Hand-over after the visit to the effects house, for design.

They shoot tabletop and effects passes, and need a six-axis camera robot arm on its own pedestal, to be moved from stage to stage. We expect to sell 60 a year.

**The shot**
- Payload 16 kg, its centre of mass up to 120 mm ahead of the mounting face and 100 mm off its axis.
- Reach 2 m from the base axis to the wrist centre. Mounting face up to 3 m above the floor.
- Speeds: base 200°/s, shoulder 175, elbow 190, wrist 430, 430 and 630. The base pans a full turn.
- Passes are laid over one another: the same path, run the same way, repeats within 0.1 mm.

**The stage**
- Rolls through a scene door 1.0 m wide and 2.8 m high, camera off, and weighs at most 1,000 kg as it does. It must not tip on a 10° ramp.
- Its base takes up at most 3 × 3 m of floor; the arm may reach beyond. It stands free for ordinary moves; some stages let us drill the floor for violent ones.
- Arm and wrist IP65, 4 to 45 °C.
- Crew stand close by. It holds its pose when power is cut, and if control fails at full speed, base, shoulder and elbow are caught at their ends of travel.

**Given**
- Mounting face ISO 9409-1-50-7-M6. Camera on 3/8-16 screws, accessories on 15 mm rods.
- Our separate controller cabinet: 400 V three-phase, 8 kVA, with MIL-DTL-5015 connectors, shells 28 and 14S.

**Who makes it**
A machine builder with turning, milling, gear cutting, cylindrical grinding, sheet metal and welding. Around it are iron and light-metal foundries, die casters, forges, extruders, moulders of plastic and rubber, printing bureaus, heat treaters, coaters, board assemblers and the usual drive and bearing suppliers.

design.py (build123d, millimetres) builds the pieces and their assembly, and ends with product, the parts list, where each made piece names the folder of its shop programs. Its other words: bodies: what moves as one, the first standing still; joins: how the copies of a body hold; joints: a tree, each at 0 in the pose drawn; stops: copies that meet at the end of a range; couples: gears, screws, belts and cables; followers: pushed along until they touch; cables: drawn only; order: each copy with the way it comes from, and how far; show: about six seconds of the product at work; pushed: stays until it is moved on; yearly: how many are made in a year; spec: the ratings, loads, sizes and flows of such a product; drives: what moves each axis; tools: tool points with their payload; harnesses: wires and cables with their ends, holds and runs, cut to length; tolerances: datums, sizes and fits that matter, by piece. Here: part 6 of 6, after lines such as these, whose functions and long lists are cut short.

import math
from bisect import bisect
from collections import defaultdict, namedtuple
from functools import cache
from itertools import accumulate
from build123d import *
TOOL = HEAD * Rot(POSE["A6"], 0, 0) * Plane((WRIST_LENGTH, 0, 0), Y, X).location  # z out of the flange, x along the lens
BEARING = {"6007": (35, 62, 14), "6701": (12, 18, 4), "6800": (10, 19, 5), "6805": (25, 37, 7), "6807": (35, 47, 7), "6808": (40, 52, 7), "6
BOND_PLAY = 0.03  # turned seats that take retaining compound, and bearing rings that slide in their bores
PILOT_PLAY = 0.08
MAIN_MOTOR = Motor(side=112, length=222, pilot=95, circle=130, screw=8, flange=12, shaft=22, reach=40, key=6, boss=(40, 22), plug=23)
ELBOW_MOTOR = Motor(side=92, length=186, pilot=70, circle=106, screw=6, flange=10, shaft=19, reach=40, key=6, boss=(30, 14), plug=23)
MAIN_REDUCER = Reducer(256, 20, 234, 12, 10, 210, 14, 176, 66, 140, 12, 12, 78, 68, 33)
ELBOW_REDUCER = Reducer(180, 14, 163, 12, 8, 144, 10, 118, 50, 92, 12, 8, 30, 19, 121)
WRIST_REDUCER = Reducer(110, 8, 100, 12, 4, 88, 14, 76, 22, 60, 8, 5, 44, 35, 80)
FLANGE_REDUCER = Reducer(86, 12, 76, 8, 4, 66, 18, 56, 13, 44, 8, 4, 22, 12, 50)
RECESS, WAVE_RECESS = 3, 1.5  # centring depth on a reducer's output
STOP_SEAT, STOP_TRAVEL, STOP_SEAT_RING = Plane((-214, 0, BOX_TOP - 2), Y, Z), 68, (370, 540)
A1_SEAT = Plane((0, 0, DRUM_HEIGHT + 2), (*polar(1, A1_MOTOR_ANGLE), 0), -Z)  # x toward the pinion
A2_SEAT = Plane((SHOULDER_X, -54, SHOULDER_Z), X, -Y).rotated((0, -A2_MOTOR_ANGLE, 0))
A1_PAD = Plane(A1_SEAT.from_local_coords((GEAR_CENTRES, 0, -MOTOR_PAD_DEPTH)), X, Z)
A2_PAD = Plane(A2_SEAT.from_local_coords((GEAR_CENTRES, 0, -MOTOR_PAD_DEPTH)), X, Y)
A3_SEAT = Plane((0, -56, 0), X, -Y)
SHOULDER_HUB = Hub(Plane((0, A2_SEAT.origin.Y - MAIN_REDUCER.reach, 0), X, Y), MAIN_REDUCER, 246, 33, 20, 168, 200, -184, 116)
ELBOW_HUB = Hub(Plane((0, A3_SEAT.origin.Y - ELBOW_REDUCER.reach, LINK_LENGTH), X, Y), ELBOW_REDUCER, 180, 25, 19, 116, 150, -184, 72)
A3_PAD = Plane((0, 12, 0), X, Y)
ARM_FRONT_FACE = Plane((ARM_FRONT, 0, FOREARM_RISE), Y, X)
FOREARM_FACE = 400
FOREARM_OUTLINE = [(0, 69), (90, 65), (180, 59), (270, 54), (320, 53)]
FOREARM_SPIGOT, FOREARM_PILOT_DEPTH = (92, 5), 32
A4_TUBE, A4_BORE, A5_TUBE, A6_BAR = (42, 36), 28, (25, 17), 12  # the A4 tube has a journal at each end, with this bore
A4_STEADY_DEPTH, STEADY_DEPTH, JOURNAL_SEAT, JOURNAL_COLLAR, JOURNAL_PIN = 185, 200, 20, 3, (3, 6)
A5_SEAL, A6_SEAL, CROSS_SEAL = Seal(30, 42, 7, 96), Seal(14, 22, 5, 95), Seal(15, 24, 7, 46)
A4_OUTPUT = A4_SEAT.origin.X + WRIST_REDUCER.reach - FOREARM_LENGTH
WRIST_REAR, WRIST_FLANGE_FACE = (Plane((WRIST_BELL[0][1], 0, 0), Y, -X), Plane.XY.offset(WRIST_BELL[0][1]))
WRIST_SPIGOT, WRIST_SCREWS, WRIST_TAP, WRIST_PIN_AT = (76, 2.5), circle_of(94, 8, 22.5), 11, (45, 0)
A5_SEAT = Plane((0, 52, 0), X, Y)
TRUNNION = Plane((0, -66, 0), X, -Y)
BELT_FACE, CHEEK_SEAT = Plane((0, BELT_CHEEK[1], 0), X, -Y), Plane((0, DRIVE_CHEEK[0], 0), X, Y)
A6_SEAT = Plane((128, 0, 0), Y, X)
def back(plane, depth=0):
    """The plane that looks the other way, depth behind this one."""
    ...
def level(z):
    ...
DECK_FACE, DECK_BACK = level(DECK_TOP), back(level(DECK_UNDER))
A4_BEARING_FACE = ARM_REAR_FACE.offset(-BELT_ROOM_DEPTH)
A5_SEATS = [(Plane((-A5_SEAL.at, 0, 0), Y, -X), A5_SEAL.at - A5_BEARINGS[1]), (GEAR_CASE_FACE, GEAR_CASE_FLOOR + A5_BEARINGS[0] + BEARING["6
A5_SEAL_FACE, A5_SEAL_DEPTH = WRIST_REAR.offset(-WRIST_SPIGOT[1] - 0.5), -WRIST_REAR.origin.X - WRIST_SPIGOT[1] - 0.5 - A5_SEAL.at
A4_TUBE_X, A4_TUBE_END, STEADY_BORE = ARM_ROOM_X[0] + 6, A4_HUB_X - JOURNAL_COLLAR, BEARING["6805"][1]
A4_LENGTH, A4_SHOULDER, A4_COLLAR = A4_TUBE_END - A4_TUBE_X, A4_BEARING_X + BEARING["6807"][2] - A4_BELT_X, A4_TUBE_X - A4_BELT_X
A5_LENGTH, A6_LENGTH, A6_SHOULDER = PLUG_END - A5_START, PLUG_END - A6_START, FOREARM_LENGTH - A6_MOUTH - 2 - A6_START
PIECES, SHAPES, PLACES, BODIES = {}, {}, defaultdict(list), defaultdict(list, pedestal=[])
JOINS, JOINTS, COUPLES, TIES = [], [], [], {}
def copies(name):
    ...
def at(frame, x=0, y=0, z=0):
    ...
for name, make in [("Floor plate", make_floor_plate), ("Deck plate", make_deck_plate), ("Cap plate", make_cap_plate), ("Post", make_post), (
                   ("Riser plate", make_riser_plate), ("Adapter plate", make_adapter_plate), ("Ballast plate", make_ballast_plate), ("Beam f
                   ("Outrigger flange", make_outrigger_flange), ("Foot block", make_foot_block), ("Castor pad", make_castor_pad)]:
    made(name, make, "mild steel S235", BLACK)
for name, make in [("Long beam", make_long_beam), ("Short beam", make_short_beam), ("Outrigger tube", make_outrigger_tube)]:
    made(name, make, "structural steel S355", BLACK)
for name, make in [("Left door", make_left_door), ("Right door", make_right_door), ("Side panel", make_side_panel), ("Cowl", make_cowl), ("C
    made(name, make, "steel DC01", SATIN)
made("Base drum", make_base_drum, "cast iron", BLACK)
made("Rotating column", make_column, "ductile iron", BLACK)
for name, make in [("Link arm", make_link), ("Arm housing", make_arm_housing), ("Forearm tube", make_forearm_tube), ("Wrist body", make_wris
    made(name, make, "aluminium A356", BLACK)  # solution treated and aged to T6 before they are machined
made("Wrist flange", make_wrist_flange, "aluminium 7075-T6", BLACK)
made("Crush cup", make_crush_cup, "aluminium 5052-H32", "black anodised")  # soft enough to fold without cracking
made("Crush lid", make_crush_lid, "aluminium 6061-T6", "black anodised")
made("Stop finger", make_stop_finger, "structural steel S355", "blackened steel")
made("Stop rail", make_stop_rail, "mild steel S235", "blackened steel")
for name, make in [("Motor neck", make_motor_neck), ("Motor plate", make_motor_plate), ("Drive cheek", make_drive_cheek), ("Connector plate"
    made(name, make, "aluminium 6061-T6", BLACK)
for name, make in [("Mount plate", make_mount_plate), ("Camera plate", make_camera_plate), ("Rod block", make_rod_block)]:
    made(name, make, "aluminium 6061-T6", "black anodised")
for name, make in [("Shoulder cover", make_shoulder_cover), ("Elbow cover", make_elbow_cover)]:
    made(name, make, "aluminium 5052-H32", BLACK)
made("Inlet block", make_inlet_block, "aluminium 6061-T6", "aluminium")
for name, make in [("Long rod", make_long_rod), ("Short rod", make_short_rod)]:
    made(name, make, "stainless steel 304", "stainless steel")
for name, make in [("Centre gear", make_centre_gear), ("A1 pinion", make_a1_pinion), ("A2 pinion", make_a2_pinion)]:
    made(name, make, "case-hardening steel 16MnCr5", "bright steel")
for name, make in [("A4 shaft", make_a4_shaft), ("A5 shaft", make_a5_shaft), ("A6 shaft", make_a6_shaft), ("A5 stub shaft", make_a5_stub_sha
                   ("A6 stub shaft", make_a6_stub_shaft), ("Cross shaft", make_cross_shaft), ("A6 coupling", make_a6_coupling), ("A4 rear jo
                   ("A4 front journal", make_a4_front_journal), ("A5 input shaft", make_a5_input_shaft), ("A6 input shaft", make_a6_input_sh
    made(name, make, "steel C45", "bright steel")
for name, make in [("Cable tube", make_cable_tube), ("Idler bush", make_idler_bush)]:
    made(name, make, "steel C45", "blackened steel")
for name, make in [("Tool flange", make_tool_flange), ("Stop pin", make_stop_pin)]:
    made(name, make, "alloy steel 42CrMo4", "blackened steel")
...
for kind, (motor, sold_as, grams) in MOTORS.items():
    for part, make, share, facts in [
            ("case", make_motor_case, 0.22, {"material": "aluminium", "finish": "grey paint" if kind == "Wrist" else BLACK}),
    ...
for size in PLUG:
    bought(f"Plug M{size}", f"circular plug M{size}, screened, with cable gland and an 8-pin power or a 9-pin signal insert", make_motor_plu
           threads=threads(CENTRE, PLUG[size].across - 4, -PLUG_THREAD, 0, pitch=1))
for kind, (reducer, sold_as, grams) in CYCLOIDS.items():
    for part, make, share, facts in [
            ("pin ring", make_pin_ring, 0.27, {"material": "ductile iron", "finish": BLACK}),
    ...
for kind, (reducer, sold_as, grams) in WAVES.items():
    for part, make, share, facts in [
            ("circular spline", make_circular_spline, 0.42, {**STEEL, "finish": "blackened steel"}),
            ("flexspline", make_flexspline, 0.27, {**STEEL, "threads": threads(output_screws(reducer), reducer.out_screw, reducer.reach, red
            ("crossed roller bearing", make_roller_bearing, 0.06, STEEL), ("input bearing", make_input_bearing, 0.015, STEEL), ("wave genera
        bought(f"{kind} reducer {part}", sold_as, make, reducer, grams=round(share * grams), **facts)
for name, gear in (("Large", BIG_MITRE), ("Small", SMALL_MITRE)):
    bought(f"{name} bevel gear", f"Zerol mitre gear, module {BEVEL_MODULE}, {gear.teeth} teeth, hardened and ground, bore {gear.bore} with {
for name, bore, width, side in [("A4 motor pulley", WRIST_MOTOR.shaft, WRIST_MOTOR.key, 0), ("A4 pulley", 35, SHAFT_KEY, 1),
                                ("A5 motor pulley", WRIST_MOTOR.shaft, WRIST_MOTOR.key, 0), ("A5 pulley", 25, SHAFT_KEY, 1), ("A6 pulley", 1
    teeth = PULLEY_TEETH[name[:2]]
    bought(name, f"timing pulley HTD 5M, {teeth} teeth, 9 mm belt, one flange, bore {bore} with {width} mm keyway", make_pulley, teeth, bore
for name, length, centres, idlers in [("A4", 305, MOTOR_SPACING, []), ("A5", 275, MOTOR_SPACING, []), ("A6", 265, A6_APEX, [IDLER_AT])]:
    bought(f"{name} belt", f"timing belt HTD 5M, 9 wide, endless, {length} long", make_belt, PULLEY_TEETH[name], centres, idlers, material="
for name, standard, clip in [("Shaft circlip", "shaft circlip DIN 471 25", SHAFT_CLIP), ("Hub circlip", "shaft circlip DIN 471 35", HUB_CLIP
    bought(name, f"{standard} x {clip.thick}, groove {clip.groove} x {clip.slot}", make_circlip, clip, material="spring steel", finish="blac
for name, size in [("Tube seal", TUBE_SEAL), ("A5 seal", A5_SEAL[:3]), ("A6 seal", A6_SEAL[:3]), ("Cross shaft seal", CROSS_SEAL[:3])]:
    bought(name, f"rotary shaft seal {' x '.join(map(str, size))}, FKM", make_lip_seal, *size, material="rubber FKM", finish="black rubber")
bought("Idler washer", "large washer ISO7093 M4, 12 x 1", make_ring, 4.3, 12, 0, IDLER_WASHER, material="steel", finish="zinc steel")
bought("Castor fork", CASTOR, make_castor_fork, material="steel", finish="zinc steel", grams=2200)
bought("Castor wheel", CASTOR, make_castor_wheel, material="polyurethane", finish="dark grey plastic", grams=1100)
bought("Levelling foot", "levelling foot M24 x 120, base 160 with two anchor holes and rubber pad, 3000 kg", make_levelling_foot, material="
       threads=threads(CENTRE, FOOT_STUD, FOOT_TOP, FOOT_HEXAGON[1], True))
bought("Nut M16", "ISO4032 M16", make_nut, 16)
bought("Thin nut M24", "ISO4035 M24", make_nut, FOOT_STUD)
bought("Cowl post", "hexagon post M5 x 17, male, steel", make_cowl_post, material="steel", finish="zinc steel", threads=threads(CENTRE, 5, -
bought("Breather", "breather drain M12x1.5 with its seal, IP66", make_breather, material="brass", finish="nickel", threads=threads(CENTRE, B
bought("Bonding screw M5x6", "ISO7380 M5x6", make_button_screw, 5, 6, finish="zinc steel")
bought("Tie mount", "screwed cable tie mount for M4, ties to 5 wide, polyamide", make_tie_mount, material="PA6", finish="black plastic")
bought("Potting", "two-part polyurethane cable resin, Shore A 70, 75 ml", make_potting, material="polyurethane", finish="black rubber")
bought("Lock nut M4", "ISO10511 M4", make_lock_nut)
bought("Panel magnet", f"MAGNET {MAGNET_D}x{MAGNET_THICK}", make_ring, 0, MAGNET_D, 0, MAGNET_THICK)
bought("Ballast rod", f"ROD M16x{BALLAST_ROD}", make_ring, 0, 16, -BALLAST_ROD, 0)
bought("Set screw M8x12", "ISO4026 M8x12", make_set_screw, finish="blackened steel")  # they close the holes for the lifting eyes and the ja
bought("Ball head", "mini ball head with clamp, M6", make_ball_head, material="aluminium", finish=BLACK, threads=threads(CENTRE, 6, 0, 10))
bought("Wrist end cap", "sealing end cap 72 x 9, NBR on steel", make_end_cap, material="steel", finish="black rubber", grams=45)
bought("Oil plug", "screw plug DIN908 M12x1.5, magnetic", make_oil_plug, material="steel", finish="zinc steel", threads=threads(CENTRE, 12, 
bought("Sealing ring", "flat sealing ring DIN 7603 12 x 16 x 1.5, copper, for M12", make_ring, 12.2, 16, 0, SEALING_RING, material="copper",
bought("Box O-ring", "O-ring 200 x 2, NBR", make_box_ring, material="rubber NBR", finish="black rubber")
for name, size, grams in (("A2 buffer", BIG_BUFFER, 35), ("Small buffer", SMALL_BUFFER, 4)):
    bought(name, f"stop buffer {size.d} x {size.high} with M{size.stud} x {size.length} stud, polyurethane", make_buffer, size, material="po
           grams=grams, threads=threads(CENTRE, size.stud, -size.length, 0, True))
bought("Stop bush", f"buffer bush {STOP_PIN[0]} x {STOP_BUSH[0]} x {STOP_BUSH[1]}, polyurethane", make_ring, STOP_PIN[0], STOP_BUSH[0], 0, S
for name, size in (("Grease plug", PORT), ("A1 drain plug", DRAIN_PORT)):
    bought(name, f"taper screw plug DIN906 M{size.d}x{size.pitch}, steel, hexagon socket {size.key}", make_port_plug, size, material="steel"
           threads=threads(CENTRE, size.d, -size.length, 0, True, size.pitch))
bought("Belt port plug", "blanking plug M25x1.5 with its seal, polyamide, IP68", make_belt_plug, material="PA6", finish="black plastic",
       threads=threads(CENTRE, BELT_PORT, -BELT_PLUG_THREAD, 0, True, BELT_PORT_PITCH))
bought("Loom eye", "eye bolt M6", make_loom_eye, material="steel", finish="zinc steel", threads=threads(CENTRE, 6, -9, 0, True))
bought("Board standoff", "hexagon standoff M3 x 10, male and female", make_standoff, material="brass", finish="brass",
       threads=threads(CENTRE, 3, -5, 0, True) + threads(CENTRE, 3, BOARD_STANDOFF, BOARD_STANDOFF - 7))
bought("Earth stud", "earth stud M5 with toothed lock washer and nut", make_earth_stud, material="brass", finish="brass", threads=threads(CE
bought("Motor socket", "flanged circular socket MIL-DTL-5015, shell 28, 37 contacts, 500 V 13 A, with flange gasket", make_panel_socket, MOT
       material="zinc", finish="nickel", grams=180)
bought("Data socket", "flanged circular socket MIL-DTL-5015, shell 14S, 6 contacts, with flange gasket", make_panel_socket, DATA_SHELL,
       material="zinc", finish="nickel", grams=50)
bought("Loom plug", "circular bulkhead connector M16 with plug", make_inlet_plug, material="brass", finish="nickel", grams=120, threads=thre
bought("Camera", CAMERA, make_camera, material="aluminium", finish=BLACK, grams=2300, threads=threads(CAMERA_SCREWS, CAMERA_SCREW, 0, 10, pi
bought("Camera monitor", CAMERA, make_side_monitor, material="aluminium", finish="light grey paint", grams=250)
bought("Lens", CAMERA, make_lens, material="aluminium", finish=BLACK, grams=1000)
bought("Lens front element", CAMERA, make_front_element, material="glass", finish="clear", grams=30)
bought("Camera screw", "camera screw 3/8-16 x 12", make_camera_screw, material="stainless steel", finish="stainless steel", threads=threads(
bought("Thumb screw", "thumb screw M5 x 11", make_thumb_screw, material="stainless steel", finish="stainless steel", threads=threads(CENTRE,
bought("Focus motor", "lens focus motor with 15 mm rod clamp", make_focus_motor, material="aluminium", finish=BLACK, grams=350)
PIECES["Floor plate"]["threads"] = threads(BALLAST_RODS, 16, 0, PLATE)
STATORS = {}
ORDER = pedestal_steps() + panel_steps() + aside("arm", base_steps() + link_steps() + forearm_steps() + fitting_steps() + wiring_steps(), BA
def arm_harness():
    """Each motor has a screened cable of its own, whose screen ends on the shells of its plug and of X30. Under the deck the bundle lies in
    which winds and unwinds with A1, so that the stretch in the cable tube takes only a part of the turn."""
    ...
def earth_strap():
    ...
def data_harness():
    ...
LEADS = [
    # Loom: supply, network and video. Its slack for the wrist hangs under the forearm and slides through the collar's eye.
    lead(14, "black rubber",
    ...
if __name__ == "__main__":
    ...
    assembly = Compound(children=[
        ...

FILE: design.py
        *copies("A4 rear journal"),  # A4 rear journal
        *copies("A4 front journal"),  # A4 front journal
        *copies("Dowel 3x6"),  # Dowel 3x6
        *copies("Hub circlip"),  # Hub circlip
        *copies("Bearing 6807 inner ring"),  # Bearing 6807 inner ring
        *copies("Bearing 6807 outer ring"),  # Bearing 6807 outer ring
        *copies("A4 pulley"),  # A4 pulley
        *copies("A5 shaft"),  # A5 shaft
        *copies("A6 shaft"),  # A6 shaft
        *copies("Bearing 6701 inner ring"),  # Bearing 6701 inner ring
        *copies("Bearing 6701 outer ring"),  # Bearing 6701 outer ring
        *copies("Wrist flange"),  # Wrist flange
        *copies("Cap screw M5x16"),  # Cap screw M5x16
        *copies("Dowel 4x14"),  # Dowel 4x14
        *copies("A6 coupling"),  # A6 coupling
        *copies("Dowel 3x14"),  # Dowel 3x14
        *copies("A5 pulley"),  # A5 pulley
        *copies("A4 belt"),  # A4 belt
        *copies("A5 belt"),  # A5 belt
        *copies("Motor plate"),  # Motor plate
        *copies("Wrist motor case"),  # Wrist motor case
        *copies("Wrist motor end cap"),  # Wrist motor end cap
        *copies("Wrist motor stator"),  # Wrist motor stator
        *copies("Wrist motor brake"),  # Wrist motor brake
        *copies("Wrist motor resolver"),  # Wrist motor resolver
        *copies("Wrist motor bearing"),  # Wrist motor bearing
        *copies("Wrist motor rotor"),  # Wrist motor rotor
        *copies("Wrist motor socket"),  # Wrist motor socket
        *copies("A4 motor pulley"),  # A4 motor pulley
        *copies("Washer M4"),  # Washer M4
        *copies("A5 motor pulley"),  # A5 motor pulley
        *copies("Cap screw M5x20"),  # Cap screw M5x20
        *copies("Belt port plug"),  # Belt port plug
        *copies("Collar bottom"),  # Collar bottom
        *copies("Collar top"),  # Collar top
        *copies("Lock nut M4"),  # Lock nut M4
        *copies("Cap screw M4x30"),  # Cap screw M4x30
        *copies("Loom eye"),  # Loom eye
        *copies("Button screw M8x10"),  # Button screw M8x10
        *copies("Trunk clamp half"),  # Trunk clamp half
        *copies("Clamp plate"),  # Clamp plate
        *copies("Cap screw M6x60"),  # Cap screw M6x60
        *copies("Conduit clamp half"),  # Conduit clamp half
        *copies("Plug M23"),  # Plug M23
        *copies("Plug M17"),  # Plug M17
        *copies("Connector plate"),  # Connector plate
        *copies("Motor socket"),  # Motor socket
        *copies("Data socket"),  # Data socket
        *copies("Cap screw M3x8"),  # Cap screw M3x8
        *copies("Board standoff"),  # Board standoff
        *copies("Resolver board"),  # Resolver board
        *copies("Cap screw M3x6"),  # Cap screw M3x6
        *copies("Box O-ring"),  # Box O-ring
        *copies("Cable boot"),  # Cable boot
        *copies("Potting"),  # Potting
        *copies("Cable saddle"),  # Cable saddle
        *copies("Washer M20"),  # Washer M20
        *copies("Cap screw M20x45"),  # Cap screw M20x45
        *copies("Inlet block"),  # Inlet block
        *copies("Cap screw M6x18"),  # Cap screw M6x18
        *copies("Loom plug"),  # Loom plug
        *copies("Camera"),  # Camera
        *copies("Camera monitor"),  # Camera monitor
        *copies("Lens"),  # Lens
        *copies("Lens front element"),  # Lens front element
        *copies("Camera plate"),  # Camera plate
        *copies("Rod block"),  # Rod block
        *copies("Camera screw"),  # Camera screw
        *copies("Long rod"),  # Long rod
        *copies("Thumb screw"),  # Thumb screw
        *copies("Short rod"),  # Short rod
        *copies("Focus motor"),  # Focus motor
        *copies("Dowel 6x16"),  # Dowel 6x16
        *copies("Mount plate"),  # Mount plate
        *copies("Cap screw M6x25"),  # Cap screw M6x25
    ])


def pilots(*seats, position=0.06, deep=2):
    """The drawing of a casting: its first seat is the datum. Pilots over 100 across are milled, the others bored."""
    place = lambda plane, x, z: [round(v, 2) for v in plane.from_local_coords((0, x, z))]
    (face, d), *_ = seats
    return {"general": "ISO 2768-mK", "datums": [place(face, d / 2 + 3, 0), place(face, d / 2, -deep)],
            "features": [{"at": place(plane, d / 2, -deep), "size": "H8" if d > 100 else "H7", "position": position, "ra": 1.6} for plane, d in seats]}


def straight(tube, bore, steady, *more):
    """The drawing of a fast tube: its front bore, in which a steady bearing sits, runs true to its rear bore."""
    return {"general": "ISO 2768-mK", "datums": [[(tube[0] + bore) / 4, 0, 0], [bore / 2, 0, 5]],
            "features": [{"at": [bore / 2, 0, steady], "size": "H7", "position": 0.1, "ra": 1.6}, *more]}


product = {
    "name": "Cinema camera robot arm",
    "yearly": 60,
    "pieces": PIECES,
    "bodies": dict(BODIES),
    "joins": JOINS,
    "joints": JOINTS,
    "couples": COUPLES,
    "followers": [{"joint": "stop pin", "between": ["Stop bush-1", "Rotating column-1"], "pushed": True}],
    "stops": [{"joint": "stop pin", "at": end, "between": ["Stop pin-1", "Stop rail-1"]} for end in (-STOP_TRAVEL, STOP_TRAVEL)],
    "drives": [
        {"joint": "A1", "by": STATORS["A1"], "rated": 1400, "peak": 3900, "speed": 200, "brake": True},
        {"joint": "A2", "by": STATORS["A2"], "rated": 1400, "peak": 3800, "speed": 175, "brake": True},  # capped by the controller, for the A1 bearing
        {"joint": "A3", "by": STATORS["A3"], "rated": 530, "peak": 1500, "speed": 190, "brake": True},
        {"joint": "A4", "by": STATORS["A4"], "rated": 63, "peak": 137, "speed": 430, "brake": True},
        {"joint": "A5", "by": STATORS["A5"], "rated": 63, "peak": 137, "speed": 430, "brake": True, "with": "A4"},
        {"joint": "A6", "by": STATORS["A6"], "rated": 25, "peak": 56, "speed": 630, "brake": True, "with": "A4"},  # and with A5
    ],
    "tools": [{"on": "Tool flange-1", "at": at(TOOL), "payload_kg": 16}],
    # Supplies, all from the controller's cabinet, which is left out. X30 brings each motor its three phases from its own drive (400 V; 7 A for
    # A1 and A2, 3.6 A for A3, 1.5 A for the wrist) and 24 V, 0.8 A for its brake, which closes when the stop button cuts the drives.
    # X31 brings 24 V, 0.2 A to the resolver board, which makes 12 V and 3.3 V, excites the resolvers and reads them and the PT1000s on J1 to J6.
    # Fuses are in the cabinet. Each motor has its earth core, and earths the casting that it is screwed to; X30's own earth core ends on a stud in the drum's
    # bare deck, a strap bonds the connector plate, and the foot's four bolts, on bare seats and in bare threads, bond the pedestal.
    # Link and wrist hold nothing live: along the link the cables run in a plastic conduit.
    "harnesses": [arm_harness(), earth_strap(), data_harness()],
    "cables": LEADS,

    "tolerances": {
        "Base drum": pilots((DECK_FACE, MAIN_REDUCER.output)),
        "Rotating column": pilots((A1_SEAT, MAIN_REDUCER.body), (A2_SEAT, MAIN_REDUCER.body), (A1_PAD, MAIN_MOTOR.pilot), (A2_PAD, MAIN_MOTOR.pilot)),
        "Link arm": pilots(*[(link_hub.seat.offset(RECESS), link_hub.reducer.output) for link_hub in (SHOULDER_HUB, ELBOW_HUB)], position=0.15),
        "Arm housing": pilots((A3_SEAT, ELBOW_REDUCER.body), (A3_PAD, ELBOW_MOTOR.pilot), (ARM_FRONT_FACE, FOREARM_SPIGOT[0]), (A4_BEARING_FACE, BEARING["6807"][1])),
        "Forearm tube": {"general": "ISO 2768-mK", "datums": [[FOREARM_OUTLINE[0][1] - 4, 0, 0], [(FOREARM_SPIGOT[0] - PILOT_PLAY) / 2, 0, -2]],
                         "features": [{"at": [WRIST_REDUCER.body / 2, 0, FOREARM_FACE - 2], "size": "H7", "position": 0.06, "ra": 1.6}]},
        "Wrist flange": pilots((back(level(A4_OUTPUT - WAVE_RECESS)), WRIST_REDUCER.output), deep=1),
        "Wrist body": pilots((A5_SEAT, WRIST_REDUCER.body), (WRIST_REAR, WRIST_SPIGOT[0]), (A5_SEAL_FACE, A5_SEAL.outer), *[(face, BEARING["6805"][1]) for face, _ in A5_SEATS],
                             (TRUNNION, BEARING["6901"][1])),
        "Swing head": pilots((A6_SEAT, FLANGE_REDUCER.body), (BELT_FACE, BEARING["6808"][1])),
        "A4 shaft": straight(A4_TUBE, STEADY_BORE, A4_LENGTH - A4_STEADY_DEPTH + 3),
        "A5 shaft": straight(A5_TUBE, BEARING["6701"][1], A5_LENGTH - STEADY_DEPTH + 2,
                             {"at": [(A5_TUBE[0] - BOND_PLAY) / 2, 0, A5_LENGTH / 2], "size": "h6", "position": 0.1, "ra": 0.8}),
        "together": [["Base drum", "Stop rail"], ["Arm housing", "Stop finger"], ["A4 shaft", "A4 rear journal"], ["A4 shaft", "A4 front journal"]],
    },
    "order": ORDER,
    "show": [
        {"move": {"A1": 40, "A2": -25, "A3": 25, "A4": 10, "A5": -20, "A6": -35}, "seconds": 1.5},
        {"move": {"A1": 55, "A2": 30, "A3": -10, "A4": 30, "A5": -135, "A6": -60}, "seconds": 1.5},
        {"move": {"A1": -45, "A2": -20, "A3": -30, "A4": -25, "A5": -50, "A6": 40}, "seconds": 2},
        {"move": {"A1": 0, "A2": 0, "A3": 0, "A4": 0, "A5": 0, "A6": 0}, "seconds": 1.5},
    ],
    # Mass: 485 kg with the pedestal, 400 kg of ballast, and an estimated 6 kg for the camera rig; the outriggers come on top of that.
    "spec": {"grams": 891000, "volts": 400, "watts": 8000, "ip": 65, "celsius": [4, 45]},
}
